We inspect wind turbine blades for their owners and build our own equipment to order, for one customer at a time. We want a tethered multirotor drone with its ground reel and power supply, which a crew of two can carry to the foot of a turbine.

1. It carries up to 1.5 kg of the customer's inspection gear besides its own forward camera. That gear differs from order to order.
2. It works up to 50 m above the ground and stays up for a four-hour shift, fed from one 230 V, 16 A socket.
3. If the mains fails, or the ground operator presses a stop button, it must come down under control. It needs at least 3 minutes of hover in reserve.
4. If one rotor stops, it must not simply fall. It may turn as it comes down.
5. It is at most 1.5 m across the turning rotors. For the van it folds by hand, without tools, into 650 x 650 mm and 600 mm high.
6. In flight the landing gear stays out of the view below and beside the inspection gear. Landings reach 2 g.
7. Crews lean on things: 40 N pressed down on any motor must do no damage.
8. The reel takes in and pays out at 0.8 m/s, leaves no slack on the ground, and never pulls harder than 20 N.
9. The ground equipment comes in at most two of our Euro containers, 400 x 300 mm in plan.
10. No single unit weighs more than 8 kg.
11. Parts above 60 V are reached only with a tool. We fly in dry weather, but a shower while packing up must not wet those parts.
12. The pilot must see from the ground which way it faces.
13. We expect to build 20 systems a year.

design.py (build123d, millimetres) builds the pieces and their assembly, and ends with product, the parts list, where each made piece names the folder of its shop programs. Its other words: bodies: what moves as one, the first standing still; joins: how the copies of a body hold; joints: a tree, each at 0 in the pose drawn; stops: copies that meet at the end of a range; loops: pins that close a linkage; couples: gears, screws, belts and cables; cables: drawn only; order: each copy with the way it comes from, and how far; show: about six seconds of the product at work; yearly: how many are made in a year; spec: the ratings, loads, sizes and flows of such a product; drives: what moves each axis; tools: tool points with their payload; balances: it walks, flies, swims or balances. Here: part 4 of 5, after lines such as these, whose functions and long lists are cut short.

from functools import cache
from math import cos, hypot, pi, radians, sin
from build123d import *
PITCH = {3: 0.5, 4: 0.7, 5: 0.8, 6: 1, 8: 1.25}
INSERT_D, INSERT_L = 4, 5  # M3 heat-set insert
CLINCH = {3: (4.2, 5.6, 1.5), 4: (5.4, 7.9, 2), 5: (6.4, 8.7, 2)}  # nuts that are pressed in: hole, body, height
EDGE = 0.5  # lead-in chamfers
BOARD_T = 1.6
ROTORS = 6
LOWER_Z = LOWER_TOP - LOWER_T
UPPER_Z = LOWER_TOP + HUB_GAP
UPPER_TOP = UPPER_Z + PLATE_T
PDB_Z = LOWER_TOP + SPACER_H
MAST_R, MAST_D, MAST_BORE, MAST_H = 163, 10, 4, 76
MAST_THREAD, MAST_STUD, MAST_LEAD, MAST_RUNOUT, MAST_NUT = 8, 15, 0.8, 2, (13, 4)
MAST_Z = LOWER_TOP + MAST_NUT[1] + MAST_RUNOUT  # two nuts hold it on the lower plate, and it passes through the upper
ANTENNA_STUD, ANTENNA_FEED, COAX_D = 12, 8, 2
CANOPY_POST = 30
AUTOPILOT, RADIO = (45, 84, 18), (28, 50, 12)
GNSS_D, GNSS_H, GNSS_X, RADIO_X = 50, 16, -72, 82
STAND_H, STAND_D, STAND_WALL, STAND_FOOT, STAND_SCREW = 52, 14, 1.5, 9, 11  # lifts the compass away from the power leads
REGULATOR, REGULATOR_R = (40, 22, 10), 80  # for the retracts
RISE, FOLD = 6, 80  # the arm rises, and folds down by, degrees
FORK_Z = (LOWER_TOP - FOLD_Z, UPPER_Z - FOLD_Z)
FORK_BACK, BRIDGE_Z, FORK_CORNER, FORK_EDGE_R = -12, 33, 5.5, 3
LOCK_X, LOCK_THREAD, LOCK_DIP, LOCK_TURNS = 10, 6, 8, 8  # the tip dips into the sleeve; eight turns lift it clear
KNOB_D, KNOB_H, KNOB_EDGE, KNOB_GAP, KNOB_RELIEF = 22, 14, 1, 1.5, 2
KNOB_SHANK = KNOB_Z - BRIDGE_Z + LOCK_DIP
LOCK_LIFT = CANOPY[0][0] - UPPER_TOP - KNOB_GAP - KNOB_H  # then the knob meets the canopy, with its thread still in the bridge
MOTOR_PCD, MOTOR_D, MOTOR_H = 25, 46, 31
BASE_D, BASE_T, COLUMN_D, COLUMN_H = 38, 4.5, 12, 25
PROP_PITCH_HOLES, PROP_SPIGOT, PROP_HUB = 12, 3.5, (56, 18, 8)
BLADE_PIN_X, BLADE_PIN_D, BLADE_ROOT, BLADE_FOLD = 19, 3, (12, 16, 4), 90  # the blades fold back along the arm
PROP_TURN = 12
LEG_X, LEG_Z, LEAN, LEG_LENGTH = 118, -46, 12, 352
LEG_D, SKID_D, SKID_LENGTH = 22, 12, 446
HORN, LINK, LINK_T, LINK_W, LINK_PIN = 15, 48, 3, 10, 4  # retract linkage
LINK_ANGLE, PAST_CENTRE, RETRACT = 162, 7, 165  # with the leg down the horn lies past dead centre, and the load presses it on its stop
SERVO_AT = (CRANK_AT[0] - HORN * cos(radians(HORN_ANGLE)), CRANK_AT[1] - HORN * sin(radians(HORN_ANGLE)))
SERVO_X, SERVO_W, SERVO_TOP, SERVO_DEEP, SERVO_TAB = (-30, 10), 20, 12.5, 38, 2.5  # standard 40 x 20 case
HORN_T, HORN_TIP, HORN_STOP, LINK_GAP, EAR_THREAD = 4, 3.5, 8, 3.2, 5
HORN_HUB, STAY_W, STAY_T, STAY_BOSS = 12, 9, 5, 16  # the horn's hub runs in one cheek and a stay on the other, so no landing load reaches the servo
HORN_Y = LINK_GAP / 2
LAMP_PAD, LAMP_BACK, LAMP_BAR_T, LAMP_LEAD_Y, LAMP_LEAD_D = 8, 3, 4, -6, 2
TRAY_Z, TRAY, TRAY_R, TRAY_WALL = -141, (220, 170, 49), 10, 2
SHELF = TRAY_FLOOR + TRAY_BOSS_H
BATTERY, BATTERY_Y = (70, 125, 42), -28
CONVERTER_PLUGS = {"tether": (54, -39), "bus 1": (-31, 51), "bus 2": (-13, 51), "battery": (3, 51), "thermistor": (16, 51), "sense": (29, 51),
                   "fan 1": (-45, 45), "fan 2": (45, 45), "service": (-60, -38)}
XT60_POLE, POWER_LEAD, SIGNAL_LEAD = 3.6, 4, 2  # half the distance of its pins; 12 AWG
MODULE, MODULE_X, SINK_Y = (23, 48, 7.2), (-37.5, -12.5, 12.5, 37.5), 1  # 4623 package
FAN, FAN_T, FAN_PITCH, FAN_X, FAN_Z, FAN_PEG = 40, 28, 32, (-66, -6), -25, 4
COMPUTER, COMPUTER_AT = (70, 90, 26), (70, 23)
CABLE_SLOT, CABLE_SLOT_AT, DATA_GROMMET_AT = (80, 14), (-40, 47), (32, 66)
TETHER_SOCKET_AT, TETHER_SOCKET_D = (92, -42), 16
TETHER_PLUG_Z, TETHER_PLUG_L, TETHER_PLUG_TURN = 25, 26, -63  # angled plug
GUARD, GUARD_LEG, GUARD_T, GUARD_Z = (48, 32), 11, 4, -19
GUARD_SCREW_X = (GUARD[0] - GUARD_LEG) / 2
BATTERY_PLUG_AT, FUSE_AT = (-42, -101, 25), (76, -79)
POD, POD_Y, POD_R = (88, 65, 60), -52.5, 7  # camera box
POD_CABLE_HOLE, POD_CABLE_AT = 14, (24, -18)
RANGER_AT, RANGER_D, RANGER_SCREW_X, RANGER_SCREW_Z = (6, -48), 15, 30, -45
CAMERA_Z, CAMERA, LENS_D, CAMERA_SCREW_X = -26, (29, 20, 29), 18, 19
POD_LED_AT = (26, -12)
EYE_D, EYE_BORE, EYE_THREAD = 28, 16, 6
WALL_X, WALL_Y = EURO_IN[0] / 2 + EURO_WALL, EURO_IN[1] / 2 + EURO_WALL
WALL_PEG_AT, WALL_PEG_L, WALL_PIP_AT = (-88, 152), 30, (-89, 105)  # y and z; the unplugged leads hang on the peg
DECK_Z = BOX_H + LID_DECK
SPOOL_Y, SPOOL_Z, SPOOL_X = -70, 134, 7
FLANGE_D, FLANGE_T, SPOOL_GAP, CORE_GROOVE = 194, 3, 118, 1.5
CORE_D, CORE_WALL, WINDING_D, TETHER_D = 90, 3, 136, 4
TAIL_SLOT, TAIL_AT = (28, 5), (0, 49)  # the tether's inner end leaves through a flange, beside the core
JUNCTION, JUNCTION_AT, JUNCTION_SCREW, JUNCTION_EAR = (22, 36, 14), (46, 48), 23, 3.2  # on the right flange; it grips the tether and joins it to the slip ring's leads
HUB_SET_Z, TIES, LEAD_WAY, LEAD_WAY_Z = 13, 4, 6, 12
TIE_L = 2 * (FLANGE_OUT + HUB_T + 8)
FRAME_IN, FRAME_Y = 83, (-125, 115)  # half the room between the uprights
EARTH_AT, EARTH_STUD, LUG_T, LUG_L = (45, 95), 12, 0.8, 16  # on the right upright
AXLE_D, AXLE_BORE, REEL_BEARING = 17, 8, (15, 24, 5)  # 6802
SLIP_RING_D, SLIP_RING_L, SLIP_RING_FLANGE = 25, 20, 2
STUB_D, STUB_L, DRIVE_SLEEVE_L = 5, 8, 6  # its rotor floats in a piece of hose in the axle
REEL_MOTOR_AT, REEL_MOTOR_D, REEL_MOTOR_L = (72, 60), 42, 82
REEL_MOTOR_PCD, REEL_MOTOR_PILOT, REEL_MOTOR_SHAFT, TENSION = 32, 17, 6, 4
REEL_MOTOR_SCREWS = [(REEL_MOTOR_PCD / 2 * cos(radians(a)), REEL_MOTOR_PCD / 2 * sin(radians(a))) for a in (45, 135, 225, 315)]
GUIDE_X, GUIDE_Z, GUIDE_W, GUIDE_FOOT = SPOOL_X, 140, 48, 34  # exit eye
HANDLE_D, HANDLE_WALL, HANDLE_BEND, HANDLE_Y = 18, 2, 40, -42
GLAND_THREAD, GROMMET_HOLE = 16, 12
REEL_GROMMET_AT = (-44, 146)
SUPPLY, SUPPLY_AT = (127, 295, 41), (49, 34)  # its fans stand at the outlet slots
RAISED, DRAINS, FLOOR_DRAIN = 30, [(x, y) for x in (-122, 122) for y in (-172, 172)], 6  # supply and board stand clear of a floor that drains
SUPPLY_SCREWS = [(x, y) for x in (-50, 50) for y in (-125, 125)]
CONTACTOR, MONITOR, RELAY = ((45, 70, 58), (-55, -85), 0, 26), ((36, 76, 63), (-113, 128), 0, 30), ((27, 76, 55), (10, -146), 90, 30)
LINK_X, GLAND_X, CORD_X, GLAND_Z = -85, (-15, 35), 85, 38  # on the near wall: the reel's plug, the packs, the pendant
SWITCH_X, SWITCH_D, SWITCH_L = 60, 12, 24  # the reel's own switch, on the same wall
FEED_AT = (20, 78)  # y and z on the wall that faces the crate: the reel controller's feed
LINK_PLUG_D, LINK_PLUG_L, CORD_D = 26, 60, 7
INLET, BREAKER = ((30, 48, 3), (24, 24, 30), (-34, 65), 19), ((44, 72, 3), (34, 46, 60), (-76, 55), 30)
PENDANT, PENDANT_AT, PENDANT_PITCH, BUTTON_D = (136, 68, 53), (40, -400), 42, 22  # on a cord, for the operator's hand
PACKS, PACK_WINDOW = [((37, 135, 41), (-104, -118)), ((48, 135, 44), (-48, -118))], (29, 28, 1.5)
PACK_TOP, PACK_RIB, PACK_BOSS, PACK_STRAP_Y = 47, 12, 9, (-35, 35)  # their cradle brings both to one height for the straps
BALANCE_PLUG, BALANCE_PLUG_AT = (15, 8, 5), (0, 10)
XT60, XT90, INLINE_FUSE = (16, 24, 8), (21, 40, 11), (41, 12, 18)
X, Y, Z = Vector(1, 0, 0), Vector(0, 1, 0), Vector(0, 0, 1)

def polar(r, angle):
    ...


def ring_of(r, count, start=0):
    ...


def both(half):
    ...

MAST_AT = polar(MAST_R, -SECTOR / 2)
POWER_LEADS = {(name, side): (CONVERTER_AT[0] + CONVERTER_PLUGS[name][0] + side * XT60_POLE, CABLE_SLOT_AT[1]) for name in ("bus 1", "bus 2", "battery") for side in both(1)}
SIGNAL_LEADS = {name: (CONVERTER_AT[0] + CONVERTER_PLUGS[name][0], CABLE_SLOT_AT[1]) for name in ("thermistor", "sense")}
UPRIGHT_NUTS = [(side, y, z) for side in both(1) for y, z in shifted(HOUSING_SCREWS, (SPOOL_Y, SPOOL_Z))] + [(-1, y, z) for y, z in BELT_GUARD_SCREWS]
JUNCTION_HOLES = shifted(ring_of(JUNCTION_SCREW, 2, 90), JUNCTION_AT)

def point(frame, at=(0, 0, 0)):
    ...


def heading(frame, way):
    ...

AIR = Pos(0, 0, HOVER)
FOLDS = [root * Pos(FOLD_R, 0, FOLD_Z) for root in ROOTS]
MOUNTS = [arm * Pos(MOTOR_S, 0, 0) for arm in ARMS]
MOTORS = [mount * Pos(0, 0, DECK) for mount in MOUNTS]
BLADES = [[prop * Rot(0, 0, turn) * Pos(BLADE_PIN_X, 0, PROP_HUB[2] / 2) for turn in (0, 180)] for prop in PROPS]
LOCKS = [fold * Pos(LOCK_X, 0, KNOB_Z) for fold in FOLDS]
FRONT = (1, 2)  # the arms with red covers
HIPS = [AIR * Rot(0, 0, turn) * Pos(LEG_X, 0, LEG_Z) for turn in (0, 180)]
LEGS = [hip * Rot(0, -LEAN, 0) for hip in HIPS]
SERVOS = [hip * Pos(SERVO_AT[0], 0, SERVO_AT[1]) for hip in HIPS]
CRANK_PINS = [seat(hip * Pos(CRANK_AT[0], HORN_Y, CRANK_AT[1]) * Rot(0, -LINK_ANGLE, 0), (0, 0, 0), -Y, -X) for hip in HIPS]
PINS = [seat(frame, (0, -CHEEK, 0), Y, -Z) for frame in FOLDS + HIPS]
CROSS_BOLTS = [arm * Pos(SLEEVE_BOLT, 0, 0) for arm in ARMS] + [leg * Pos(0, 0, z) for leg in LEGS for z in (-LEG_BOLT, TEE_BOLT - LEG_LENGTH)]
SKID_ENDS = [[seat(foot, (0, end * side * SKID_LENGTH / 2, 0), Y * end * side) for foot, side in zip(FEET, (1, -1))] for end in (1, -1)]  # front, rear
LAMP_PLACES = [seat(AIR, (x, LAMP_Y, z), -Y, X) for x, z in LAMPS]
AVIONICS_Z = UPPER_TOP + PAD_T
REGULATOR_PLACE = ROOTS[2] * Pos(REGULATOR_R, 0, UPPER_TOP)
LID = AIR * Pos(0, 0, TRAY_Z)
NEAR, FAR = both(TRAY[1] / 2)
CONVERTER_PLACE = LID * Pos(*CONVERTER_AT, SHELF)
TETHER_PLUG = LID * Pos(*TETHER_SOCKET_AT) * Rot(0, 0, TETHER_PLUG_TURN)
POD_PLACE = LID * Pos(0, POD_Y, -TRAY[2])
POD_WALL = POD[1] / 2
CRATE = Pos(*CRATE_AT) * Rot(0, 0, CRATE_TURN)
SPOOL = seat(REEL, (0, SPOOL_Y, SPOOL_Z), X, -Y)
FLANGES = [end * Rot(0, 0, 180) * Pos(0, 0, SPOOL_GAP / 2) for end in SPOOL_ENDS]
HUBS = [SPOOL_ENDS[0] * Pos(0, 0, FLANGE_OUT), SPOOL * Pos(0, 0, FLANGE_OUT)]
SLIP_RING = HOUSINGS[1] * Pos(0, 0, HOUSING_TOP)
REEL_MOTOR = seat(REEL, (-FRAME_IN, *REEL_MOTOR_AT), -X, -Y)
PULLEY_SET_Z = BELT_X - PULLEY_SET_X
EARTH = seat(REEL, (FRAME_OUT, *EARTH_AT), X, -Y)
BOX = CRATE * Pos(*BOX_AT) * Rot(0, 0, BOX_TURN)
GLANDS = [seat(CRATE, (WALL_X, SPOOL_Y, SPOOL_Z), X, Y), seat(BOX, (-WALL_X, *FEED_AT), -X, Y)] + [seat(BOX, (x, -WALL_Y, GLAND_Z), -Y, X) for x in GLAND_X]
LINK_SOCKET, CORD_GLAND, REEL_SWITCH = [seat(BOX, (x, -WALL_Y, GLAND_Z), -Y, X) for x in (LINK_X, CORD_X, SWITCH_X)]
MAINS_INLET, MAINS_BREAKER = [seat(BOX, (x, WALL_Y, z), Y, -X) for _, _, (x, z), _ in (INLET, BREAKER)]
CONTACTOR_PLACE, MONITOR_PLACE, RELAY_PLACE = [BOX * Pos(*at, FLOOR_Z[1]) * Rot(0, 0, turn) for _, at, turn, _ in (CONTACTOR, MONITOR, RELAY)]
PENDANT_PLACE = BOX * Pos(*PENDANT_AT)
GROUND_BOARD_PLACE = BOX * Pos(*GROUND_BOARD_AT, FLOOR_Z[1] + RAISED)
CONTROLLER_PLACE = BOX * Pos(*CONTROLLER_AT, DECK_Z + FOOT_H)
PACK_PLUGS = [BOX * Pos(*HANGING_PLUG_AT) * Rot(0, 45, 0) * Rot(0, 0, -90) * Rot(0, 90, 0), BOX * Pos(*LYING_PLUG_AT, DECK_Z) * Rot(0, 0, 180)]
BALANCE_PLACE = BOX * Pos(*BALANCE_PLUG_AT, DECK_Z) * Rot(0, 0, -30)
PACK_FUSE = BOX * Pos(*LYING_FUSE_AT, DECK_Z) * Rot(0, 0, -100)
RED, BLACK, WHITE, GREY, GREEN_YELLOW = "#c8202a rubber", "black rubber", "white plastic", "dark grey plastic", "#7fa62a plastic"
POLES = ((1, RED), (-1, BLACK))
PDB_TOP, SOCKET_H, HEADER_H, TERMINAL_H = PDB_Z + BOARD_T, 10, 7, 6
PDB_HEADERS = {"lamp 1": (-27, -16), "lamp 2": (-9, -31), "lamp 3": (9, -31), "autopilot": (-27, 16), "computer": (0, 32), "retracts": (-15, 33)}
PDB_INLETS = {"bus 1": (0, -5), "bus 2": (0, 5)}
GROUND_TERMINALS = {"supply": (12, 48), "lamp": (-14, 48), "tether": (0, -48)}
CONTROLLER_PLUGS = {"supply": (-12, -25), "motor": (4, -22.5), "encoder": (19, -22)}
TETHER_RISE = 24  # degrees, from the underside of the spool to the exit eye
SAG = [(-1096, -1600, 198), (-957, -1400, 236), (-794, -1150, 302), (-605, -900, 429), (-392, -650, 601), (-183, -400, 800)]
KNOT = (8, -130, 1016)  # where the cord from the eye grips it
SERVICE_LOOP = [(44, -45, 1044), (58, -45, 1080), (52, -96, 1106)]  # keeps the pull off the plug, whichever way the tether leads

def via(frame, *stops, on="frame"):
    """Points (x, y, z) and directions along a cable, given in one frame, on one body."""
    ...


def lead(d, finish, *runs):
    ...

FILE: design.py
def aircraft_leads():
    header = lambda name: ((*PDB_HEADERS[name], PDB_TOP + HEADER_H), -Z)
    plug = lambda name, dx=0, high=HEADER_H: (CONVERTER_PLUGS[name][0] + dx, CONVERTER_PLUGS[name][1], BOARD_T + high)
    px, py, pz = BATTERY_PLUG_AT
    fx, fy, fz, fuse_end = *FUSE_AT, INLINE_FUSE[2] / 2, INLINE_FUSE[0] / 2
    upward = lambda at, high: [((*at, z), Z) for z in (SHELF + BOARD_T + high, 4)]
    downward = lambda at, high: [(stop, -Z) for stop, _ in reversed(upward(at, high))]
    gx, gy = DATA_GROMMET_AT
    pod_hole = lambda dx, dy=0: ((POD_CABLE_AT[0] + dx, POD_CABLE_AT[1] + dy, -2), Z)
    over_hole = lambda dx, z, dy=0: ((POD_CABLE_AT[0] + dx, POD_Y + POD_CABLE_AT[1] + dy, z), Z)
    computer = lambda dx, side: ((COMPUTER_AT[0] + dx, COMPUTER_AT[1] + side * (COMPUTER[1] / 2 - 13), SHELF + 10), Y)
    side_z = AVIONICS_Z + 7
    return [
        # tether socket to converter, converter to distribution board
        lead(4, WHITE, via(LID, ((*TETHER_SOCKET_AT, -12), -Z), ((TETHER_SOCKET_AT[0] - 20, TETHER_SOCKET_AT[1], -34), -X)), via(CONVERTER_PLACE, (plug("tether", 5, TERMINAL_H), -X))),
        *[lead(POWER_LEAD, colour, via(LID, *upward(POWER_LEADS[name, side], SOCKET_H), ((*POWER_LEADS[name, side], 40), Z), ((reach + XT60_POLE * side, 22 + y, 62), (1, -1, 0.1))),
               via(AIR, *[((x + XT60_POLE * side, y, PDB_Z - drop), Z) for drop in (22, SOCKET_H)])) for (name, (x, y)), reach in zip(PDB_INLETS.items(), (-34, -24)) for side, colour in POLES],
        # reserve battery: plug, fuse, converter board; its thermistor
        *[lead(4, colour, via(LID, ((-BATTERY[0] / 2, py + 26, pz + 4 * side), -X), ((px - 20, py + 26, pz + 4 * side), -X), ((px - 33, py + 13, pz + 4 * side), -Y), ((px - 20, py, pz + 4 * side), X))) for side, colour in POLES],
        lead(4, RED, via(LID, ((px + 20, py, pz + 4), X), ((12, py, pz + 7), X), ((44, fy - 7, fz + 2), (1, 1.3, -0.4)), ((fx - fuse_end, fy, fz), X))),
        lead(4, RED, via(LID, ((fx + fuse_end, fy, fz), X), ((fx + fuse_end + 13, fy + 13, fz), Y), ((fx + fuse_end + 13, -15, fz), Y), ((45, 52, 20), -X), ((-10, 54, 24), -X), *downward(POWER_LEADS["battery", 1], 0))),
        lead(4, BLACK, via(LID, ((px + 20, py, pz - 4), X), ((28, py, pz), X), ((46, py + 18, pz + 2), Y), ((46, 28, 30), Y), ((22, 53, 32), -X), ((-14, 54, 32), -X), *downward(POWER_LEADS["battery", -1], 0))),
        lead(SIGNAL_LEAD, WHITE, via(LID, ((SIGNAL_LEADS["thermistor"][0], BATTERY_Y + BATTERY[1] / 2, 14), Y), *downward(SIGNAL_LEADS["thermistor"], HEADER_H))),
        # bus volts, reserve volts and reserve current, to the autopilot
        lead(SIGNAL_LEAD, GREY, via(LID, *upward(SIGNAL_LEADS["sense"], HEADER_H), ((*SIGNAL_LEADS["sense"], 46), Z)), via(AIR, ((1, 72, LOWER_Z - 8), Z), ((1, 72, UPPER_Z), Z), ((1, AUTOPILOT[1] / 2, side_z), -Y))),
        lead(3, BLACK, via(LID, ((-4, NEAR + 12, GUARD_Z), Y), ((-30, -58, GUARD_Z + 4), -X)), via(CONVERTER_PLACE, (plug("service", 14, 26), (-1, 0.3, 0)), (plug("service", 0, SOCKET_H), -Z))),
        *[lead(1.5, BLACK, via(LID, ((x + 17 * side, FAR - TRAY_WALL - FAN_T, FAN_Z + 8), -Y)), via(CONVERTER_PLACE, (plug(f"fan {k + 1}"), -Z))) for k, (x, side) in enumerate(zip(FAN_X, both(1)))],
        # computer: supply, link to the autopilot, camera, range sensor and recording lamp
        lead(3, BLACK, via(LID, computer(-18, 1), ((gx + 10, gy - 1, -30), (-1, 0, 0.3)), *[((gx - 1.5, gy - 1, z), Z) for z in (-16, 4)]), via(AIR, ((6, 80, LOWER_Z - 8), Z), ((6, 80, -14), Z), ((3, 58, 8), -Y), header("computer"))),
        lead(2, GREY, via(LID, computer(-12, 1), ((gx + 13, gy + 3, -27), (-1, 0, 0.3)), *[((gx + 1.5, gy + 1.5, z), Z) for z in (-16, 4)]), via(AIR, ((-5, 78, LOWER_Z - 8), Z), ((-5, 78, UPPER_Z), Z), ((-5, AUTOPILOT[1] / 2, side_z), -Y))),
        lead(3, BLACK, via(POD_PLACE, ((0, POD_WALL - TRAY_WALL - CAMERA[1], CAMERA_Z), -Y), ((10, -14, CAMERA_Z + 2), (1, -0.3, 0.2)), pod_hole(-2, 2)), via(LID, over_hole(-2, -38, 2), ((40, -52, -22), (0.6, 1, 0)), computer(-18, -1))),
        lead(2, GREY, via(POD_PLACE, ((RANGER_AT[0], 16 - POD_WALL, RANGER_AT[1] + 3), Y), ((18, -9, -42), (1, 0, 0.3)), pod_hole(3, 1)), via(LID, over_hole(3, -38, 1), ((48, -54, -20), (0.6, 1, 0)), computer(-10, -1))),
        lead(1.5, RED, via(POD_PLACE, ((POD_LED_AT[0], 7 - POD_WALL, POD_LED_AT[1]), Y), pod_hole(2, -2)), via(LID, over_hole(2, -32, -2), ((54, -56, -17), (0.6, 1, 0)), computer(-2, -1))),
        # lamps
        lead(LAMP_LEAD_D, BLACK, via(LAMP_PLACES[0], *[((0, LAMP_LEAD_Y, z), -Z) for z in (0, -LAMP_PAD)], ((8, 0, -30), (0.6, 0.4, -1))), via(AIR, ((-76, -46, LOWER_Z), Z), ((-54, -31, 4), (0.87, 0.5, 0)), header("lamp 1"))),
        *[lead(LAMP_LEAD_D, BLACK, via(LAMP_PLACES[k], *[((0, LAMP_LEAD_Y, z), -Z) for z in (0, -LAMP_PAD)]), via(AIR, ((x, -72, LOWER_Z), Z), ((x, -52, 4), Y), header(f"lamp {k + 1}"))) for k, x in ((1, -4), (2, 4))],
        # autopilot: its supply and that of its servo rail, retract servos, satellite receiver, radio and its antenna, the wire antenna for the pilot's transmitter
        lead(3, RED, via(AIR, (header("retracts")[0], Z), ((-12, 56, 4), Y), ((-9, 88, UPPER_Z), Z)), via(REGULATOR_PLACE, ((10, -REGULATOR[1] / 2, 7), Y))),
        lead(3, RED, via(REGULATOR_PLACE, ((-REGULATOR[0] / 2, 0, 7), -X)), via(AIR, ((-19, AUTOPILOT[1] / 2, side_z), (0.7, -0.7, 0)))),
        lead(2.5, RED, via(AIR, (header("autopilot")[0], Z), ((-50, 28, 2), (-0.87, 0.5, 0)), ((-66, 37, UPPER_Z), Z), ((-AUTOPILOT[0] / 2, 28, side_z + 3), X))),
        *[lead(2, GREY, via(AIR * Rot(0, 0, turn), ((68, 42, LEG_Z + SERVO_AT[1] + SERVO_W / 2), Z), ((68, 42, UPPER_Z), Z), ((AUTOPILOT[0] / 2, 28, side_z), -X))) for turn in (0, 180)],
        lead(2, GREY, via(AIR, ((GNSS_X + GNSS_D / 2, 0, side_z + STAND_H), X), ((-36, 0, side_z + STAND_H / 2), -Z), ((-AUTOPILOT[0] / 2, 0, side_z), X))),
        lead(2, GREY, via(AIR, *[((x, 0, side_z), -X) for x in (RADIO_X - RADIO[0] / 2, AUTOPILOT[0] / 2)])),
        lead(COAX_D, BLACK, via(AIR, ((*MAST_AT, UPPER_TOP + MAST_H + ANTENNA_FEED), -Z), ((*MAST_AT, MAST_Z - MAST_STUD), -Z), ((130, -75, -47), (-0.87, 0.5, 0)), ((96, -50, -44), (-0.8, 0.5, 0.2)), ((82, -42, LOWER_Z), Z), ((82, -42, UPPER_Z), Z), ((RADIO_X, -RADIO[1] / 2, side_z), Y))),
        lead(1.5, WHITE, via(AIR, ((8, -AUTOPILOT[1] / 2, side_z), -Y), ((8, -86, UPPER_Z + 1), (0, -1, -0.6)), ((15, -124, 16), (0.2, -1, 0)), *[(at, (30, -10, -60)) for at in ((23, -137, 9), (53, -147, -51))])),
    ]


def tether():
    rise = (0, *polar(1, TETHER_RISE))
    junction = lambda y: (JUNCTION_AT[0] - JUNCTION[0] / 2, y, FLANGE_T + 9)
    leaves = [a + b for a, b in zip((SPOOL_Y, SPOOL_Z), polar((WINDING_D + TETHER_D) / 2, TETHER_RISE - 90))]
    free = [*SAG, KNOT, *SERVICE_LOOP]
    sag = [(b, Vector(c) - Vector(a)) for a, b, c in zip([point(CRATE, (34, WALL_Y, 178)), *free], free, [*free[1:], point(LID, (74, NEAR - 6, -42))])]
    return [
        lead(TETHER_D, WHITE, via(CRATE, ((GUIDE_X, *leaves), rise), ((GUIDE_X, FRAME_Y[1] - 4, GUIDE_Z), rise), ((34, WALL_Y, 178), (0.2, 1, 0.35))), via(Pos(), *sag),
             via(LID, ((74, NEAR - 6, -42), (1, 0.1, 1.2)), ((110, NEAR - 9, -6), (0.8, 0, 1.3)), ((113, -85, 19), (-0.35, 0.7, 0.6))), via(TETHER_PLUG, ((TETHER_PLUG_L, 0, TETHER_PLUG_Z), -X))),
        lead(1, BLACK, via(POD_PLACE, ((0, 0, -POD[2] - EYE_D), -Z)), via(Pos(), (KNOT, (0.1, -1, -0.3)))),  # the cord that takes the pull
        # on the spool: the tether's inner end, and the slip ring's leads, to the junction box
        lead(TETHER_D, WHITE, via(FLANGES[1], ((-9, TAIL_AT[1], -1), (1, 0, 0.3)), ((9, TAIL_AT[1], FLANGE_T + 1.5), (1, 0, 0.3)), (junction(TAIL_AT[1]), X), on="spool")),
        lead(3, BLACK, via(SLIP_RING, ((0, 0, -STUB_L), -Z), on="spool"), via(HUBS[1], *[((0, y, LEAD_WAY_Z - EDGE), Y) for y in (9, 20)], on="spool"), via(FLANGES[1], (junction(38), X), on="spool")),
    ]


def ground_leads():
    terminal = lambda name, way, dx=0: ((GROUND_TERMINALS[name][0] + dx, GROUND_TERMINALS[name][1] - 5 * way.Y, BOARD_T + TERMINAL_H), way)
    plug = lambda name, dx=0: ((CONTROLLER_PLUGS[name][0] + dx, CONTROLLER_PLUGS[name][1] - 3, BOARD_T + 3), Y)
    gland = lambda place, dx, inward=True: via(place, *[((dx, 0, z), Z * (-1 if inward else 1)) for z in (21, -11)[:: 1 if inward else -1]])
    cord = lambda dx, dy: via(CORD_GLAND, ((dx, dy, -11), -Z))
    supply = lambda y, z, way=X: via(BOX, ((SUPPLY_AT[0] - SUPPLY[0] / 2, y, z), way))
    (contactor_w, contactor_l, _), (relay_w, relay_l, _), monitor_l = CONTACTOR[0], RELAY[0], MONITOR[0][1]
    plug_end = lambda k, side, end: via(PACK_PLUGS[k], ((XT60_POLE * side, end * XT60[1] / 2, XT60[2] / 2), Y))
    fuse_end = lambda end: via(PACK_FUSE, ((end * INLINE_FUSE[0] / 2, 0, INLINE_FUSE[2] / 2), X))
    white_pack = lambda dz: ((PACKS[1][1][0] + 16, PACKS[1][1][1] + PACKS[1][0][1] / 2, DECK_Z + 24 + dz), Y)
    to_relay = lambda k, side: gland(GLANDS[k + 2], 2.7 * side) + via(BOX, ((GLAND_X[k] + 2.7 * side, RELAY[1][1] - relay_w / 2, GLAND_Z), Y))
    to_link = lambda side: (via(CRATE, ((178, SPOOL_Y - 6 + 4 * side, 112), (0, -0.35, -1)), ((176, -128 + 7 * side, 34), (0.1, -0.8, -1)), ((196 + 6 * side, -215, 3.5), (0.5, -1, 0)))
                            + via(BOX, ((LINK_X - 45, -310 + 5 * side, 3.5), X)) + via(LINK_SOCKET, ((-2.7 * side, 0, LINK_PLUG_L), -Z)))
    return [
        # protective earth: from the inlet to the supply's case, and on to the reel's socket
        lead(3, GREEN_YELLOW, via(MAINS_INLET, ((-6, -7, -INLET[1][2]), -Z)), supply(140, 58)),
        lead(3, GREEN_YELLOW, supply(-108, 72, -X), via(BOX, ((-66, -130, 62), (-0.6, -1, -0.4))), via(LINK_SOCKET, ((3, 3, -12), Z))),
        # mains inlet, breaker, contactor, supply, ground board, the reel's socket
        lead(5, BLACK, via(MAINS_INLET, ((2, 3, -INLET[1][2]), -Z)), via(MAINS_BREAKER, ((-BREAKER[1][0] / 2, 13, -50), X))),
        lead(7, BLACK, via(MAINS_BREAKER, ((-10, -15, -BREAKER[1][2]), -Z)), via(BOX, ((-36, 70, 22), -Y)), via(CONTACTOR_PLACE, ((16, contactor_l / 2, 18), -Y))),
        lead(7, BLACK, via(CONTACTOR_PLACE, ((contactor_w / 2, 0, 48), X)), supply(CONTACTOR[1][1], 56)),
        lead(5, BLACK, supply(98, 50, -X), via(BOX, ((-52, 98, 48), -X)), via(GROUND_BOARD_PLACE, terminal("supply", -Y))),
        lead(5, BLACK, via(LINK_SOCKET, ((-1, -2, -12), -Z)), via(GROUND_BOARD_PLACE, terminal("tether", Y))),
        # insulation monitor: to the supply's poles and case, and into the contactor's holding circuit
        lead(4, GREY, via(MONITOR_PLACE, ((10, -monitor_l / 4, 56), -Y)), via(BOX, ((-84, 92, 66), X)), supply(92, 66)),
        lead(4, GREY, via(MONITOR_PLACE, ((-8, -monitor_l / 4, 56), -Y)), via(BOX, ((-112, 30, 64), (0.3, -1, 0))), via(CONTACTOR_PLACE, ((-12, contactor_l / 4, 50), -Y))),
        # the pendant's cord, of 3 m, whose cores part behind the gland for contactor and warning lamp; it is drawn short. After it, the reel's switch to its relay
        lead(CORD_D, BLACK, via(PENDANT_PLACE, ((PENDANT[0] / 2 + 18, 0, PENDANT[2] / 2), X), ((200, 0, 3.5), X), ((250, 50, 3.5), Y), ((190, 100, 3.5), -X), ((90, 112, 3.5), (-1, 0.5, 0))), gland(CORD_GLAND, 0)),
        lead(3, GREY, via(REEL_SWITCH, ((0, 0, -SWITCH_L), -Z)), via(RELAY_PLACE, ((-4, -relay_l / 2, 29), Y))),
        lead(3, GREY, cord(1.7, -1), via(BOX, ((55, -123, 28), -X), ((0, -123, 26), -X)), via(CONTACTOR_PLACE, ((contactor_w / 2, -28, 18), -X))),
        lead(2, RED, cord(0, 2), via(BOX, ((60, -128, 80), (-1, 0.3, 0.3)), ((-60, -70, 92), (-0.5, 1, 0)), ((-97, 60, 88), Y), ((-99, 85, 60), -Z)), via(GROUND_BOARD_PLACE, terminal("lamp", -Y))),
        # the two black leads, both gripped by the crate's gland and by the plug: one to the slip ring, and the earth of the reel frame
        lead(5, BLACK, via(SLIP_RING, ((-2.7, 0, SLIP_RING_L), Z)), gland(GLANDS[0], -2.7, False), to_link(-1)),
        lead(5, BLACK, gland(GLANDS[0], 2.7, False), to_link(1)),
        lead(2.2, GREEN_YELLOW, via(GLANDS[0], ((2.7, 0, -11), -Z), ((10, 0, -18), X), ((40, -8, -24), (1, -0.5, -0.4))), via(EARTH, ((LUG_L, 0, 2.2), -X))),
        # the packs, in series at the reel relay
        *[lead(3, colour, via(BOX, ((PACKS[0][1][0] + PACKS[0][0][0] / 2, -178 + 1.6 * side, DECK_Z + PACK_TOP - 4), (0.5, -1, 0.3)), ((-62 + 2 * side, -208, DECK_Z + 16 + 2 * side), (1, -0.5, -1))), plug_end(0, side, -1)) for side, colour in POLES],
        *[lead(3, colour, plug_end(0, side, 1), via(BOX, ((GLAND_X[0] + 14 + 3 * side, -236, 68), -Z)), to_relay(0, side)) for side, colour in POLES],
        lead(3, RED, via(BOX, white_pack(-3), ((4, 2, DECK_Z + 20), X), ((50, -4, DECK_Z + 12), (0.6, -0.8, 0))), fuse_end(-1)),
        lead(3, RED, fuse_end(1), plug_end(1, -1, -1)),
        lead(3, BLACK, via(BOX, white_pack(3), ((2, 8, DECK_Z + 25), X), ((44, -2, DECK_Z + 20), (0.3, -1, -0.2)), ((34, -60, DECK_Z + 6), (-0.1, -1, 0))), plug_end(1, 1, -1)),
        *[lead(3, colour, plug_end(1, -side, 1), via(BOX, ((GLAND_X[1] + 2 * side, -190, DECK_Z + 12), -Y), ((GLAND_X[1] + 2 * side, -236, 80), -Z)), to_relay(1, side)) for side, colour in POLES],
        lead(3, BLACK, via(BOX, white_pack(-10)), via(BALANCE_PLACE, ((0, -BALANCE_PLUG[1] / 2, BALANCE_PLUG[2] / 2), Y))),  # for the charger
        # reel relay to the reel controller, controller to the reel motor and its encoder
        *[lead(2.2, colour, via(RELAY_PLACE, ((3 * side, relay_l / 4, 48), Y)), via(BOX, ((-96 + 2 * side, -90, 80), (-0.2, 1, 0)), ((-108 + 2.7 * side, 4, 78), Y)), gland(GLANDS[1], 2.7 * side, False),
               via(BOX, ((-174, FEED_AT[0] + 2.7 * side, 104), Z), ((-146, FEED_AT[0] + 2.7 * side, DECK_Z + 14), X)), via(CONTROLLER_PLACE, ((-20 + 2 * side, -74, 8), (0.4, 1, 0)), plug("supply", 2.5 * side))) for side, colour in POLES],
        *[lead(2.2, colour, via(REEL_MOTOR, ((2.4 * k, 0, -REEL_MOTOR_L), -Z)), via(CRATE, ((60, 68 - 2.4 * k, 105), (0.6, -0.1, 1)), ((108, 10, 142 + 2.4 * k), (0.1, -1, 0))),
               via(CRATE, *[((x, REEL_GROMMET_AT[0], REEL_GROMMET_AT[1] + 2.4 * k), X) for x in (WALL_X - 8, WALL_X + 3)], ((188, HANDLE_Y - 17, 152 + 2.4 * k), X)),
               via(BOX, ((-122, -30, DECK_Z + 34 + 2.4 * k), (0.8, 0.6, 0)), ((-84 + 3 * k, 42, DECK_Z + 12), (0.1, 1, -0.2))), via(CONTROLLER_PLACE, end))
          for k, colour, end in ((-1, RED, plug("motor", -2.5)), (0, BLACK, plug("motor", 2.5)), (1, GREY, plug("encoder")))],
    ]


# ================================================================ product
def some(name, count, group=0):
    """The names of one group of count copies."""
    return [f"{name}-{count * group + k + 1}" for k in range(count)]


def one(name, k):
    return f"{name}-{k + 1}"


def made(folder, material, finish, **more):
    return {"folder": folder, "material": material, "finish": finish, **more}


def unit(name, grams, finish, material, **more):
    return {"bought": name, "grams": grams, "finish": finish, "material": material, **more}


def thread(male, d, start, end, pitch=None):
    return {"male": male, "d": d, "pitch": pitch or PITCH[d], "from": list(start), "to": list(end)}


def tapped(d, points, top, bottom):
    return [thread(False, d, (x, y, top), (x, y, bottom)) for x, y in points]


def put(copies, frame=None, way=None, travel=30, **more):
    """A step of the order: the copies come from way, given in that frame."""
    step = {"put": [copies] if isinstance(copies, str) else list(copies), **more}
    return step | {"from": heading(frame, way), "travel": travel} if frame else step


def put_by(copies, frame, *moves):
    """Several straight moves, from the place outward."""
    return put(copies, path=[[round(v, 3) for v in (frame * Pos(*move)).position - frame.position] for move in moves])


def group(name, *steps):
    return {"group": name, "steps": list(steps)}


def hinge(name, on, frame, way, **more):
    return {"name": name, "type": "hinge", "on": on, "moves": name, "at": point(frame), "axis": heading(frame, way), **more}


ALU, TUBE_ALU, LAMINATE, CARBON, NYLON, BLACK_ALU = "aluminium 6061-T6", "aluminium 7075-T6", "phenolic laminate", "#1c1d20 plastic", "#202124 plastic", "#1a1b1e anodised aluminium"
MOTOR = "brushless outrunner motor 4114, 400 rpm/V, 22 to 28 V, 500 W"
SERVO = "servo 40 x 20, steel gears, 7.4 V, 3.4 N m, 180 deg, with aluminium horn on a 12 mm hub"
REEL_DRIVE = "coreless DC motor 42 mm with encoder, 24 V 30 W, 0.18 N m at 1.7 A"
RING = "capsule slip ring, 3 x 10 A 440 V"
STATION = "pendant station IP65 with latching emergency stop (NC), start button (NO) and LED"
SWITCH = "latching push switch 12 mm IP65, 2 A 36 V, with its nut"
LEFT_HAND, RIGHT_HAND = [f"folding carbon propeller 15 x 5 {hand}, its blades on friction hinges" for hand in ("CCW", "CW")]
CRATE_GREY = "#a9b2c0 plastic"
SIDES = ("right", "left")

# Screws and nuts on the aircraft and on the spool that have no nylon ring are set with thread locker
STANDARD = {
    "ISO7380 M3x6": ["Sensor screw", "Shelf screw", "Junction screw"], "ISO7380 M3x8": ["Upper screw", "Web screw", "Bar screw", "Reel motor screw"],
    "ISO7380 M3x10": ["Lower screw", "Guard screw", "Inlet screw", "Standoff screw"], "ISO7380 M3x12": ["Propeller screw", "Crank pin", "Exit eye screw"], "ISO7380 M3x16": ["Board screw"], "ISO7380 M3x25": ["Skid bolt"],
    "ISO7380 M3x35": ["Cross bolt", "Fan screw"], "ISO7380 M4x8": ["Floor screw"], "ISO7380 M4x10": ["Housing screw", "Belt guard screw"], "ISO7380 M4x12": ["Hanger screw", "Slip ring screw", "Guide screw"],
    "ISO7380 M5x10": ["Frame screw"], "ISO7380 M5x20": ["Handle screw"],
    "ISO4762 M3x8": ["Motor screw"], "ISO4762 M3x10": ["Lid screw"], "ISO4762 M3x12": ["Pod screw"], "ISO4762 M3x16": ["Clamp screw", "Sink screw"], f"ROD M5x{TIE_L:g}": ["Tie rod"],
    "TAPPING 2.2x13": ["Lamp screw"], "TAPPING 2.9x9.5": ["Stand screw", "Servo screw", "Hood screw", "Box lid screw", "Pack cradle screw"], "ISO4026 M4x5": ["Pulley set screw"], "ISO4026 M4x6": ["Hub set screw"],
    "ISO10511 M3": ["Board nut", "Cross nut", "Clamp nut", "Skid nut", "Ear nut", "Fan nut", "Cradle nut", "Exit eye nut", "Inlet nut"], "ISO10511 M4": ["Earth nut", "Peg nut"], "ISO7040 M5": ["Tie nut"], "ISO7040 M6": ["Eye nut"],
    "ISO4035 M8": ["Mast nut"], "ISO4035 M16x1.5": ["Wall nut", "Connector nut"],
    "INSERT M3x5": ["Canopy insert", "Web insert", "Bar insert", "Tray insert", "Pod insert"], "CLINCH M4": ["Upright nut", "Guide nut"], "CLINCH M5": ["Clinch nut"],
    f"STUD M4x{EARTH_STUD}": ["Earth stud"], "DIN6799 4": ["Pin clip"], "ORING 9x2": ["Lock ring"], "BEARING 6802": ["Inner ring", "Outer ring"], "FOOT 10x3": ["Board foot"],
}

PIECES = {
    "Lower plate": made("lower_plate", LAMINATE, CARBON),
    "Upper plate": made("upper_plate", LAMINATE, CARBON),
    "Hub spacer": made("hub_spacer", ALU, BLACK_ALU),
    "Canopy": made("canopy", "PA12", "#8f9ab2 paint", inside=NYLON),
    "Compass stand": made("compass_stand", "PA12", NYLON),
    "Mast": made("mast", ALU, BLACK_ALU, threads=[thread(True, MAST_THREAD, (0, 0, -MAST_RUNOUT), (0, 0, -MAST_STUD))]),
    "Damping pad": made("damping_pad", "foam", "black foam"),
    "Distribution board": made("distribution_board", "FR4", "black"),
    "Arm bracket": made("arm_bracket", ALU, BLACK_ALU, threads=tapped(LOCK_THREAD, [(LOCK_X, 0)], FORK_Z[1], BRIDGE_Z)),
    "Lock knob": made("lock_knob", ALU, "#b01c2c anodised aluminium", threads=[thread(True, LOCK_THREAD, (0, 0, -KNOB_GAP - KNOB_RELIEF), (0, 0, -KNOB_SHANK))]),
    "Pivot pin": made("pivot_pin", "stainless steel 303", "stainless steel"),
    "Arm sleeve": made("arm_sleeve", "PA12", NYLON),
    "Arm tube": made("arm_tube", TUBE_ALU, BLACK_ALU),
    "Motor mount": made("motor_mount", "PA12", NYLON),
    "Controller cover": made("controller_cover", "PA12", NYLON),
    "Red cover": made("controller_cover", "PA12", "#a81e28 plastic"),
    "Leg bracket": made("leg_bracket", "PA12", NYLON),
    "Leg socket": made("leg_socket", "PA12", NYLON),
    "Retract link": made("retract_link", "aluminium 5052-H32", BLACK_ALU),
    "Crank stay": made("crank_stay", "aluminium 5052-H32", BLACK_ALU, threads=tapped(3, [(0, 0)], STAY_T, 0)),
    "Leg tube": made("leg_tube", TUBE_ALU, BLACK_ALU),
    "Skid tee": made("skid_tee", "PA12", NYLON),
    "Skid": made("skid", TUBE_ALU, BLACK_ALU),
    "Lamp bar": made("lamp_bar", "PA12", NYLON),
    "Lamp board": made("lamp_board", "FR4", "white"),
    "Red lens": made("lens", "PETG", "#ff2a2a plastic"),
    "Green lens": made("lens", "PETG", "#22e070 plastic"),
    "Hanger": made("hanger", ALU, BLACK_ALU),
    "Tray lid": made("tray_lid", LAMINATE, CARBON),
    "Tray": made("tray", "PA12", "#33353c plastic"),
    "Battery cradle": made("battery_cradle", "PA12", NYLON),
    "Converter board": made("converter_board", "FR4", "green"),
    "Heat sink": made("heat_sink", "aluminium 6063-T6", BLACK_ALU),
    "Air baffle": made("air_baffle", "foam", "black foam"),
    "Socket guard": made("socket_guard", "aluminium 5052-H32", "aluminium"),
    "Camera box": made("camera_box", "PA12", "#141418 plastic"),
    "Reel frame": made("reel_frame", "aluminium 5052-H32", "aluminium"),
    "Axle": made("axle", "stainless steel 303", "stainless steel"),
    "Core": made("core", ALU, BLACK_ALU),  # core and flanges carry the wound tether's heat out
    "Flange": made("flange", ALU, "#1b1c24 anodised aluminium", threads=tapped(3, JUNCTION_HOLES, FLANGE_T, 0)),
    "Spool hub": made("spool_hub", ALU, BLACK_ALU),
    "Bearing housing": made("bearing_housing", ALU, "aluminium"),
    "Belt guard": made("belt_guard", "PA12", NYLON),
    "Guide bracket": made("guide_bracket", "aluminium 5052-H32", "aluminium"),
    "Exit eye": made("exit_eye", "acetal (POM)", "white plastic"),
    "Handle": made("handle", "mild steel S235", "black paint"),
    "Handle saddle": made("handle_saddle", "PA12", NYLON),
    "Nut bar": made("nut_bar", ALU, "aluminium"),
    "Vent hood": made("vent_hood", "PA12", CRATE_GREY),
    "Pack cradle": made("pack_cradle", "PA12", NYLON),
    "Ground board": made("ground_board", "FR4", "green"),
    "Reel controller": made("reel_controller", "FR4", "white"),

    "Motor base": unit(MOTOR, 15, BLACK_ALU, "aluminium", threads=tapped(3, ring_of(MOTOR_PCD / 2, 4, 45), 0, BASE_T)),
    "Motor stator": unit(MOTOR, 85, "copper", "copper"),
    "Motor bearing": unit(MOTOR, 1, "steel", "steel"),
    "Motor bell": unit(MOTOR, 48, BLACK_ALU, "aluminium", threads=tapped(3, ring_of(PROP_PITCH_HOLES / 2, 2), MOTOR_H, MOTOR_H - 5)),
    "Motor controller": unit("brushless motor controller 8S 40 A", 8, "dark blue plastic", "FR4"),
    "Anticlockwise propeller": unit(LEFT_HAND, 9, BLACK_ALU, "aluminium"),
    "Anticlockwise blade": unit(LEFT_HAND, 10, "#45484d plastic", "carbon fibre"),
    "Clockwise propeller": unit(RIGHT_HAND, 9, BLACK_ALU, "aluminium"),
    "Clockwise blade": unit(RIGHT_HAND, 10, "#45484d plastic", "carbon fibre"),
    "Servo case": unit(SERVO, 62, "black plastic", "ABS"),
    "Servo horn": unit(SERVO, 5, "#b01c2c anodised aluminium", "aluminium", threads=[thread(False, 3, (HORN, HORN_Y, 0), (HORN, HORN_Y + HORN_T, 0))]),
    "Crank bush": unit("ground steel spacer 5 x 3.1 x 3.2", 0.3, "stainless steel", "stainless steel"),
    "Crank trunnion": unit("shoulder screw M3 x 4, shoulder 4 x 12", 2.1, "stainless steel", "stainless steel", threads=[thread(True, 3, (0, 0, 0), (0, 0, -HORN_T))]),
    "Ear pin": unit("shoulder screw M3, shoulder 4 x 12", 2.2, "stainless steel", "stainless steel", threads=[thread(True, 3, (0, 0, 0), (0, 0, -EAR_THREAD))]),
    "Red skid cap": unit("rubber end cap for 12 mm tube", 7, "#e8401c rubber", "rubber"),
    "Skid cap": unit("rubber end cap for 12 mm tube, black", 7, "black rubber", "rubber"),
    "Canopy standoff": unit("hexagon standoff M3 x 30, male-female", 2, BLACK_ALU, "aluminium", threads=[*tapped(3, [(0, 0)], 0, 10), thread(True, 3, (0, 0, CANOPY_POST), (0, 0, CANOPY_POST + INSERT_L))]),
    "Supply standoff": unit("hexagon standoff M4 x 30, male-female", 9, "zinc steel", "steel", threads=[*tapped(4, [(0, 0)], 0, 10), thread(True, 4, (0, 0, RAISED), (0, 0, RAISED + 6))]),
    "Board standoff": unit("nylon hexagon standoff M3 x 30, male-female", 0.9, "white plastic", "PA6", threads=[*tapped(3, [(0, 0)], 0, 10), thread(True, 3, (0, 0, RAISED), (0, 0, RAISED + 7))]),

    "Post screw": unit("cap screw M3 x 60 with captive washer", 4.1, "blackened steel", "steel", threads=[thread(True, 3, (0, 0, 0), (0, 0, -59.5))]),
    "Lid nut": unit("broaching nut M3 for laminate, with a knurled shank", 0.3, "stainless steel", "stainless steel", threads=tapped(3, [(0, 0)], CLINCH[3][2], -0.9)),
    "Cradle screw": {"bought": "ISO4762 M3x10", "finish": "stainless steel"},
    "Wall peg": {"bought": f"ISO7380 M4x{WALL_PEG_L}", "finish": "stainless steel"},
    "Board spacer": unit("nylon spacer 6 x 3.2 x 6", 0.15, "white plastic", "PA6"),
    "Sink spacer": unit("nylon spacer 6 x 3.2 x 8", 0.2, "white plastic", "PA6"),
    "Antenna": unit("stub antenna 868 MHz", 3, "#c9c9ae plastic", "ABS"),
    "Autopilot": unit("autopilot with inertial unit, barometer, pilot's receiver, three analogue inputs and a regulator for its ports, 5 V 3 W", 60, "black plastic", "ABS"),
    "Retract regulator": unit("step-down regulator 12 to 36 V in, 7.4 V 8 A out", 18, "dark blue plastic", "FR4"),
    "Satellite receiver": unit("GNSS receiver with compass, 5 V 0.5 W", 32, "black plastic", "ABS"),
    "Radio": unit("telemetry radio 868 MHz, 5 V 1 W", 18, "black plastic", "ABS"),
    "Converter module": unit("isolated DC-DC module 4623, 380 V to 28 V, 500 W", 28, "black plastic", "epoxy"),
    "Gap pad": unit("thermal gap pad, dispensed as a two-part paste, 4 W/m K, 4 ml", 11, "light grey rubber", "silicone"),
    "Fan": unit("fan 40 x 40 x 28, 16 to 28 V 6 W, 10.5 l/s, 250 Pa", 45, "black plastic", "PBT"),
    "Computer": unit("companion computer with heat sink, 12 to 36 V 15 W", 150, BLACK_ALU, "aluminium"),
    "Service socket": unit("XT60 socket in a panel holder", 8, "#e8c030 plastic", "PA6", threads=tapped(3, ring_of(GUARD_SCREW_X, 2), 0, -4)),
    "Reserve battery": unit("LiPo pack 6S 22.2 V 5000 mAh with protection, balancer and thermistor", 740, "#dcd3dc plastic", "PVC"),
    "Battery strap": unit("hook-and-loop strap 20 mm", 5, "black fabric", "fabric"),
    "Pack strap": unit("hook-and-loop strap 20 x 500 mm", 9, "black fabric", "fabric"),
    "Battery plug": unit("XT90 anti-spark plug and socket", 15, "#f0bc3c plastic", "PA6"),
    "Battery fuse": unit("MIDI fuse 80 A in an insulating sleeve", 16, "#b8201e plastic", "PA6"),
    "Tether connector": unit("M12 S-coded panel connector with pins, and angled plug with recessed contacts, 630 V 12 A", 38, "black plastic", "PA6", threads=[thread(True, TETHER_SOCKET_D, (0, 0, 0), (0, 0, -12), 1.5)]),
    "Camera": unit("machine vision camera with lens, USB 5 V 3 W", 75, BLACK_ALU, "aluminium", threads=[thread(False, 3, (x, 0, 0), (x, -5, 0)) for x in both(CAMERA_SCREW_X)]),
    "Range sensor": unit("laser range sensor, 5 V 0.6 W", 12, "#77796f plastic", "ABS", threads=[thread(False, 3, (x, 0, RANGER_SCREW_Z), (x, 5, RANGER_SCREW_Z)) for x in both(RANGER_SCREW_X)]),
    "Recording lamp": {"bought": "LED 5", "finish": "#ff5060 plastic"},
    "Tether eye": unit("eye bolt DIN 580 M6", 24, "blackened steel", "steel", threads=[thread(True, EYE_THREAD, (0, 0, 0), (0, 0, -13))]),
    "Crate": unit("Euro container 400 x 300 x 220 with hand holes", 1100, CRATE_GREY, "PP"),
    "Box": unit("Euro container 400 x 300 x 120", 750, CRATE_GREY, "PP"),
    "Box lid": unit("lid for Euro container 400 x 300", 400, "#d5dae4 plastic", "PP"),
    "Wound tether": unit("tether cable, 2 x 0.75 mm2 FEP with aramid, 600 V 150 C, 4 mm, 60 m", 1300, WHITE, "PTFE"),
    "Junction box": unit("junction box 36 x 22 x 14 with screwed lid and two cord grips, 450 V 16 A", 14, "black plastic", "PA6"),
    "Drive sleeve": unit("rubber hose for a 5 mm stub, 6 long", 0.3, "black rubber", "rubber"),
    "Lead bush": unit("rubber sleeve for a 6 mm hole, 8 long", 0.2, "black rubber", "rubber"),
    "Earth lug": unit("crimp ring terminal M4", 1, "tin", "copper"),
    "Slip ring case": unit(RING, 35, "black plastic", "ABS"),
    "Slip ring rotor": unit(RING, 12, "brass", "brass"),
    "Reel motor case": unit(REEL_DRIVE, 515, "zinc steel", "steel", threads=tapped(3, REEL_MOTOR_SCREWS, 0, -7)),
    "Reel motor shaft": unit(REEL_DRIVE, 15, "steel", "steel"),
    "Spool pulley": unit("timing pulley 3M, 72 teeth, bore 15", 125, "aluminium", "aluminium", threads=[thread(False, 4, (13.5, 0, PULLEY_SET_Z), (REEL_BEARING[0] / 2, 0, PULLEY_SET_Z))]),
    "Motor pulley": unit("timing pulley 3M, 18 teeth, bore 6", 10, "aluminium", "aluminium", threads=[thread(False, 4, (8, 0, PULLEY_SET_Z), (REEL_MOTOR_SHAFT / 2, 0, PULLEY_SET_Z))]),
    "Belt": unit("timing belt 459-3M-9", 10, "black rubber", "rubber"),
    "Handle plug": unit("rubber plug for 18 mm tube", 4, "black rubber", "rubber"),
    "Gland": unit("cable gland M16 with insert for two leads", 8, "black plastic", "PA6", threads=[thread(True, GLAND_THREAD, (0, 0, 0), (0, 0, -11), 1.5)]),
    "Cord gland": unit("cable gland M16 for a 7 mm cord", 8, "black plastic", "PA6", threads=[thread(True, GLAND_THREAD, (0, 0, 0), (0, 0, -11), 1.5)]),
    "Reel switch": unit(SWITCH, 10, "stainless steel", "stainless steel", threads=[thread(True, SWITCH_D, (0, 0, 0), (0, 0, -12), 1)]),
    "Switch nut": unit(SWITCH, 1.3, "stainless steel", "stainless steel", threads=[thread(False, SWITCH_D, (0, 0, 0), (0, 0, 3), 1)]),
    "Link connector": unit("round panel socket with recessed contacts, and plug, 2 poles and leading earth, IP67, 400 V 16 A", 45, "black plastic", "PA6", threads=[thread(True, GLAND_THREAD, (0, 0, 0), (0, 0, -12), 1.5)]),
    "Grommet": unit("grommet 12 x 9", 1, "black rubber", "rubber"),
    "Data grommet": unit("grommet 12 x 9 for a 2 mm wall", 1, "black rubber", "rubber"),
    "Slot grommet": unit("split oval membrane grommet 80 x 14", 4, "black rubber", "rubber"),
    "Tether supply": unit("enclosed power supply 230 V AC to 380 V DC 3000 W, isolated, 220 uF out, with fans", 2600, "zinc steel", "steel", threads=tapped(4, SUPPLY_SCREWS, 0, 7)),
    "Contactor": unit("contactor 2 poles 20 A with holding contact, coil 230 V", 260, "light grey plastic", "PA6", threads=tapped(4, ring_of(CONTACTOR[3], 2, 90), 0, 7)),
    "Insulation monitor": unit("insulation monitor for an unearthed 400 V DC circuit, with relay contact", 130, "light grey plastic", "PA6", threads=tapped(4, ring_of(MONITOR[3], 2, 90), 0, 7)),
    "Reel relay": unit("relay on its base, 2 poles 10 A, coil 19 to 30 V DC, with diode", 90, "light grey plastic", "PA6", threads=tapped(4, ring_of(RELAY[3], 2, 90), 0, 7)),
    "Pendant": unit(STATION, 170, "#e8c030 plastic", "PC"),
    "Stop button": unit(STATION, 55, "#d01818 plastic", "PA6"),
    "Start button": unit(STATION, 35, "#1f9a48 plastic", "PA6"),
    "Warning lamp": unit(STATION, 15, "#ff9020 plastic", "PC"),
    "Mains inlet": unit("locking mains inlet IP65, 250 V 16 A", 28, "black plastic", "PA6"),
    "Mains breaker": unit("mains switch with residual-current breaker 16 A 30 mA, under a sealed flap", 190, "light grey plastic", "PA6"),
    "Orange pack": unit("LiPo pack 3S 11.1 V 5000 mAh with protection and thermistor", 400, "#e3a04a plastic", "PVC"),
    "White pack": unit("LiPo pack 4S 14.8 V 5000 mAh with protection and thermistor", 530, "white plastic", "PVC"),
    "Pack plug": unit("XT60 plug and socket", 7, "#f4d070 plastic", "PA6"),
    "Balance plug": unit("JST XH plug, 5 poles", 0.6, "dark grey plastic", "PA6"),
    "Pack fuse": unit("in-line fuse holder with 5 A fuse", 12, "#8b8a80 plastic", "PA6"),
    **{name: {"bought": size, **({"finish": "blackened steel"} if size.startswith(("ISO7380", "ISO4762", "TAPPING")) else {})} for size, names in STANDARD.items() for name in names},
}

COVERS = [one("Red cover", FRONT.index(k)) if k in FRONT else one("Controller cover", k - sum(f < k for f in FRONT)) for k in range(ROTORS)]
PROPELLERS = [one("Clockwise propeller" if k % 2 else "Anticlockwise propeller", k // 2) for k in range(ROTORS)]
BLADE_PAIRS = [some("Clockwise blade" if k % 2 else "Anticlockwise blade", 2, k // 2) for k in range(ROTORS)]
LENSES = ["Red lens-1", *some("Green lens", 2)]
FIXED_MOTOR = [[one("Motor base", k), one("Motor stator", k), *some("Motor bearing", 2, k)] for k in range(ROTORS)]
LEG_BOLTS = [[ROTORS + 2 * k, ROTORS + 2 * k + 1] for k in range(2)]

BODIES = {"frame": ["Lower plate-1"]}
for k in range(ROTORS):
    BODIES[f"arm {k + 1}"] = [*(one(name, k) for name in ("Arm sleeve", "Cross bolt", "Cross nut", "Arm tube", "Motor mount", "Motor controller")), COVERS[k], *FIXED_MOTOR[k],
                              *some("Clamp nut", 4, k), *some("Clamp screw", 4, k), *some("Motor screw", 4, k)]
    BODIES[f"lock {k + 1}"] = [one("Lock knob", k)]
    BODIES[f"rotor {k + 1}"] = [one("Motor bell", k), PROPELLERS[k], *some("Propeller screw", 2, k)]
    BODIES |= {f"blade {k + 1}{letter}": [blade] for letter, blade in zip("ab", BLADE_PAIRS[k])}
for k, side in enumerate(SIDES):
    BODIES[f"{side} leg"] = [*(one(name, k) for name in ("Leg socket", "Ear pin", "Ear nut", "Leg tube", "Skid tee", "Skid", "Skid bolt", "Skid nut", "Red skid cap", "Skid cap")),
                             *(one(name, n) for name in ("Cross bolt", "Cross nut") for n in LEG_BOLTS[k])]
    BODIES[f"{side} retract"] = [one(name, k) for name in ("Servo horn", "Crank bush", "Crank pin", "Crank stay", "Crank trunnion")]
    BODIES[f"{side} link"] = [one("Retract link", k)]
BODIES["spool"] = ["Axle-1", "Core-1", "Wound tether-1", "Junction box-1", *some("Junction screw", 2), *some("Flange", 2), *some("Spool hub", 2), *some("Tie rod", TIES), *some("Tie nut", 2 * TIES), *some("Hub set screw", 2), *some("Inner ring", 2),
                   "Slip ring rotor-1", "Drive sleeve-1", "Lead bush-1", "Spool pulley-1", "Pulley set screw-1"]
BODIES["reel motor"] = ["Reel motor shaft-1", "Motor pulley-1", "Pulley set screw-2"]

JOINS = [
    # The inserts are melted in with a hot tip
    *[[insert, host, "press"] for host, inserts in (("Canopy-1", some("Canopy insert", ROTORS)), ("Lamp bar-1", some("Bar insert", 2)), ("Tray-1", some("Tray insert", 12) + some("Pod insert", 4))) for insert in inserts],
    *[[insert, one("Leg bracket", k), "press"] for k in range(2) for insert in some("Web insert", 4, k)],
    *[[nut, "Reel frame-1", "press"] for nut in (*some("Clinch nut", 4), *some("Upright nut", len(UPRIGHT_NUTS)), "Earth stud-1")], *[[nut, "Guide bracket-1", "press"] for nut in some("Guide nut", 2)],
    *[[spacer, "Lower plate-1", "press"] for spacer in some("Hub spacer", ROTORS)], *[[nut, "Tray lid-1", "press"] for nut in some("Lid nut", 4)],
    *[[one("Arm tube", k), one("Arm sleeve", k), "glue"] for k in range(ROTORS)], *[[one("Leg tube", k), one(end, k), "glue"] for k in range(2) for end in ("Leg socket", "Skid tee")],
    *[[one(cap, k), one("Skid", k), "press"] for k in range(2) for cap in ("Red skid cap", "Skid cap")],
    *[[module, "Converter board-1", "solder"] for module in some("Converter module", len(MODULE_X))],
    ["Antenna-1", "Mast-1", "glue"], ["Recording lamp-1", "Camera box-1", "glue"], ["Drive sleeve-1", "Axle-1", "press"], ["Slip ring rotor-1", "Drive sleeve-1", "press"],
    *[["Lead bush-1", other, "press"] for other in ("Spool hub-2", "Axle-1")],
    # These stick by double-sided tape, or by their own adhesive face
    *[[one("Motor controller", k), COVERS[k], "glue"] for k in range(ROTORS)],
    *[[one("Damping pad", k), other, "glue"] for k, pair in enumerate((*2 * [("Autopilot-1", "Upper plate-1")], ("Satellite receiver-1", "Compass stand-1"), ("Radio-1", "Upper plate-1"))) for other in pair],
    ["Retract regulator-1", "Upper plate-1", "glue"], ["Battery fuse-1", "Tray lid-1", "glue"], ["Gap pad-1", "Heat sink-1", "glue"], *[[baffle, "Converter board-1", "glue"] for baffle in some("Air baffle", 2)],
    *[[foot, "Reel controller-1", "glue"] for foot in some("Board foot", 4)],
    # The straps close by hook and loop
    *[[strap, other, "tie"] for strap in some("Battery strap", 2) for other in ("Reserve battery-1", "Battery cradle-1")],
    *[[strap, other, "tie"] for strap in some("Pack strap", 2) for other in ("Orange pack-1", "White pack-1", "Pack cradle-1")],
    *[[one("Inner ring", k), "Axle-1", "press"] for k in range(2)], *[[one("Outer ring", k), one("Bearing housing", k), "press"] for k in range(2)],
    ["Wound tether-1", "Core-1", "linked"], ["Handle plug-1", "Handle-1", "press"],
    ["Slot grommet-1", "Tray lid-1", "snap"], ["Data grommet-1", "Tray lid-1", "snap"], ["Grommet-1", "Crate-1", "snap"],
    *[[thing, "Box lid-1", "rests"] for thing in ("Pack plug-2", "Balance plug-1", "Pack fuse-1", *some("Board foot", 4))],
]

JOINTS = []
for k in range(ROTORS):
    stowed = {f"lock {k + 1}": 360 * LOCK_TURNS, f"rotor {k + 1}": (90 - PROP_TURN) * (-1) ** k, f"blade {k + 1}a": BLADE_FOLD, f"blade {k + 1}b": -BLADE_FOLD}
    JOINTS += [
        hinge(f"lock {k + 1}", "frame", LOCKS[k], Z, range=[0, 360 * LOCK_LIFT / PITCH[LOCK_THREAD]]) | {"type": "screw", "pitch": PITCH[LOCK_THREAD]},
        hinge(f"arm {k + 1}", "frame", FOLDS[k], Y, range=[0, FOLD], after=stowed, holds_by=[one("Lock knob", k), one("Arm sleeve", k)]),
        hinge(f"rotor {k + 1}", f"arm {k + 1}", MOTORS[k], Z * (-1) ** k),
        *[hinge(f"blade {k + 1}{letter}", f"rotor {k + 1}", place, Z, range=list(both(BLADE_FOLD)), holds_by=[PROPELLERS[k], blade]) for letter, place, blade in zip("ab", BLADES[k], BLADE_PAIRS[k])],
    ]
for k, side in enumerate(SIDES):
    JOINTS += [
        hinge(f"{side} retract", "frame", SERVOS[k], -Y, range=[0, RETRACT]),
        hinge(f"{side} link", f"{side} retract", CRANK_PINS[k], Z),
        hinge(f"{side} leg", "frame", HIPS[k], -Y),
    ]
JOINTS += [hinge("spool", "frame", SPOOL, Z), hinge("reel motor", "frame", REEL_MOTOR, -Z)]


def pinned(n):
    return [put(one("Pivot pin", n), PINS[n], -Z, 45), put(one("Pin clip", n), PINS[n], -X, 12)]


def bolted(n):
    return [put(one("Cross bolt", n), CROSS_BOLTS[n], -Y, 40), put(one("Cross nut", n), CROSS_BOLTS[n], Y, 10)]


def arm_steps(k):
    mount = MOUNTS[k]
    return group(
        f"arm {k + 1}", put(one("Motor mount", k)),
        put([*FIXED_MOTOR[k], one("Motor bell", k)], mount, Z), put(some("Motor screw", 4, k), mount, -Z, 16), put(one("Arm tube", k), mount, -Z),
        group(f"cover {k + 1}", put(COVERS[k]), put(one("Motor controller", k), mount, Z, 20)), put(f"@cover {k + 1}", mount, -Z), put(some("Clamp screw", 4, k), mount, -Z, 25), put(some("Clamp nut", 4, k), mount, Z, 15),
        put(one("Arm sleeve", k), mount, -X, 40), *bolted(k))


def leg_steps(k):
    leg, hip = LEGS[k], HIPS[k]
    return group(
        f"leg {k + 1}", put(one("Leg socket", k)), put(one("Leg tube", k), leg, -Z, 45), *bolted(LEG_BOLTS[k][0]),
        put(one("Skid tee", k), leg, -Z, 40), *bolted(LEG_BOLTS[k][1]), put(one("Skid", k), leg, Y, SKID_LENGTH), put(one("Skid bolt", k), leg, X), put(one("Skid nut", k), leg, -X, 10),
        put(one("Red skid cap", k), SKID_ENDS[0][k], Z), put(one("Skid cap", k), SKID_ENDS[1][k], Z),
        group(f"leg bracket {k + 1}", put(one("Leg bracket", k)), put(some("Web insert", 4, k), hip, Z, 10),
              put([one("Servo case", k), one("Servo horn", k)], hip, Y, 40), put(some("Servo screw", 4, k), hip, Y, 35)),
        put(f"@leg bracket {k + 1}", hip, Z, 50), *pinned(ROTORS + k), put(one("Retract link", k), hip, (-1, 0, -1), 40), put(one("Crank bush", k), hip, -Y), put(one("Crank stay", k), hip, -Z),
        put([one("Crank trunnion", k), one("Crank pin", k), one("Ear pin", k)], hip, -Y), put(one("Ear nut", k), hip, Y, 20))


POD_STEPS = group(
    "camera box", put("Camera box-1"), put_by("Range sensor-1", AIR, (0, 12, 0), (0, 0, 70)), put(some("Sensor screw", 2), AIR, -Y, 10),
    put("Tether eye-1", AIR, -Z, 20), put("Eye nut-1", AIR, Z, 70), put_by("Camera-1", AIR, (0, -13, 0), (0, 0, 50)), put(some("Sensor screw", 2, 1), AIR, Y, 10),
    put_by("Recording lamp-1", AIR, (0, 12, 0), (0, 0, 20)))
TRAY_STEPS = group(
    "tray", put("Tray-1"), put(some("Tray insert", 12), AIR, Z, 50), put(some("Pod insert", 4), AIR, -Z, 10), POD_STEPS, put("@camera box", AIR, -Z), put(some("Pod screw", 4), AIR, -Z, 70),
    put_by("Service socket-1", AIR, (0, 10, 0), (0, 0, 40)), put("Socket guard-1", AIR, -Y, 10), put(some("Guard screw", 2), AIR, -Y, 15),
    put_by(some("Fan", 2), AIR, (0, -FAN_PEG - 1, 0), (0, 0, 50)),
    group("converter", put("Converter board-1"), put(some("Converter module", len(MODULE_X)), AIR, Z, 10)), put("@converter", AIR, Z, 50),
    put(some("Fan screw", 4), AIR, Y, 40), put(some("Fan nut", 4), AIR, -Y, 10), put("Computer-1", AIR, Z, 50), put(some("Shelf screw", 8), AIR, Z, 55),
    put(some("Sink spacer", 4), AIR, Z, 45), put("Gap pad-1", in_place="poured"), put("Heat sink-1", AIR, Z, 40), put(some("Sink screw", 4), AIR, Z, 50), put(some("Air baffle", 2), AIR, Z, 45))
LAMP_STEPS = group(
    "lamps", put("Lamp bar-1"), put(some("Bar insert", 2), AIR, Z, 10), put(some("Lamp board", 3), AIR, -Y, 10), put(LENSES, AIR, -Y, 10), put(some("Lamp screw", 6), AIR, -Y, 20))
LID_STEPS = group(
    "lid", put("Tray lid-1"), put(["Slot grommet-1", "Data grommet-1", *some("Lid nut", 4)], AIR, Z, 10), put("Tether connector-1", AIR, Z, 20), put("Connector nut-1", AIR, -Z, 15),
    put("Battery cradle-1", AIR, Z, 10), put(some("Cradle screw", 3), AIR, Z, 15), put(some("Cradle nut", 3), AIR, -Z, 10), put("Reserve battery-1", AIR, Z), put(some("Battery strap", 2), in_place="tied"))
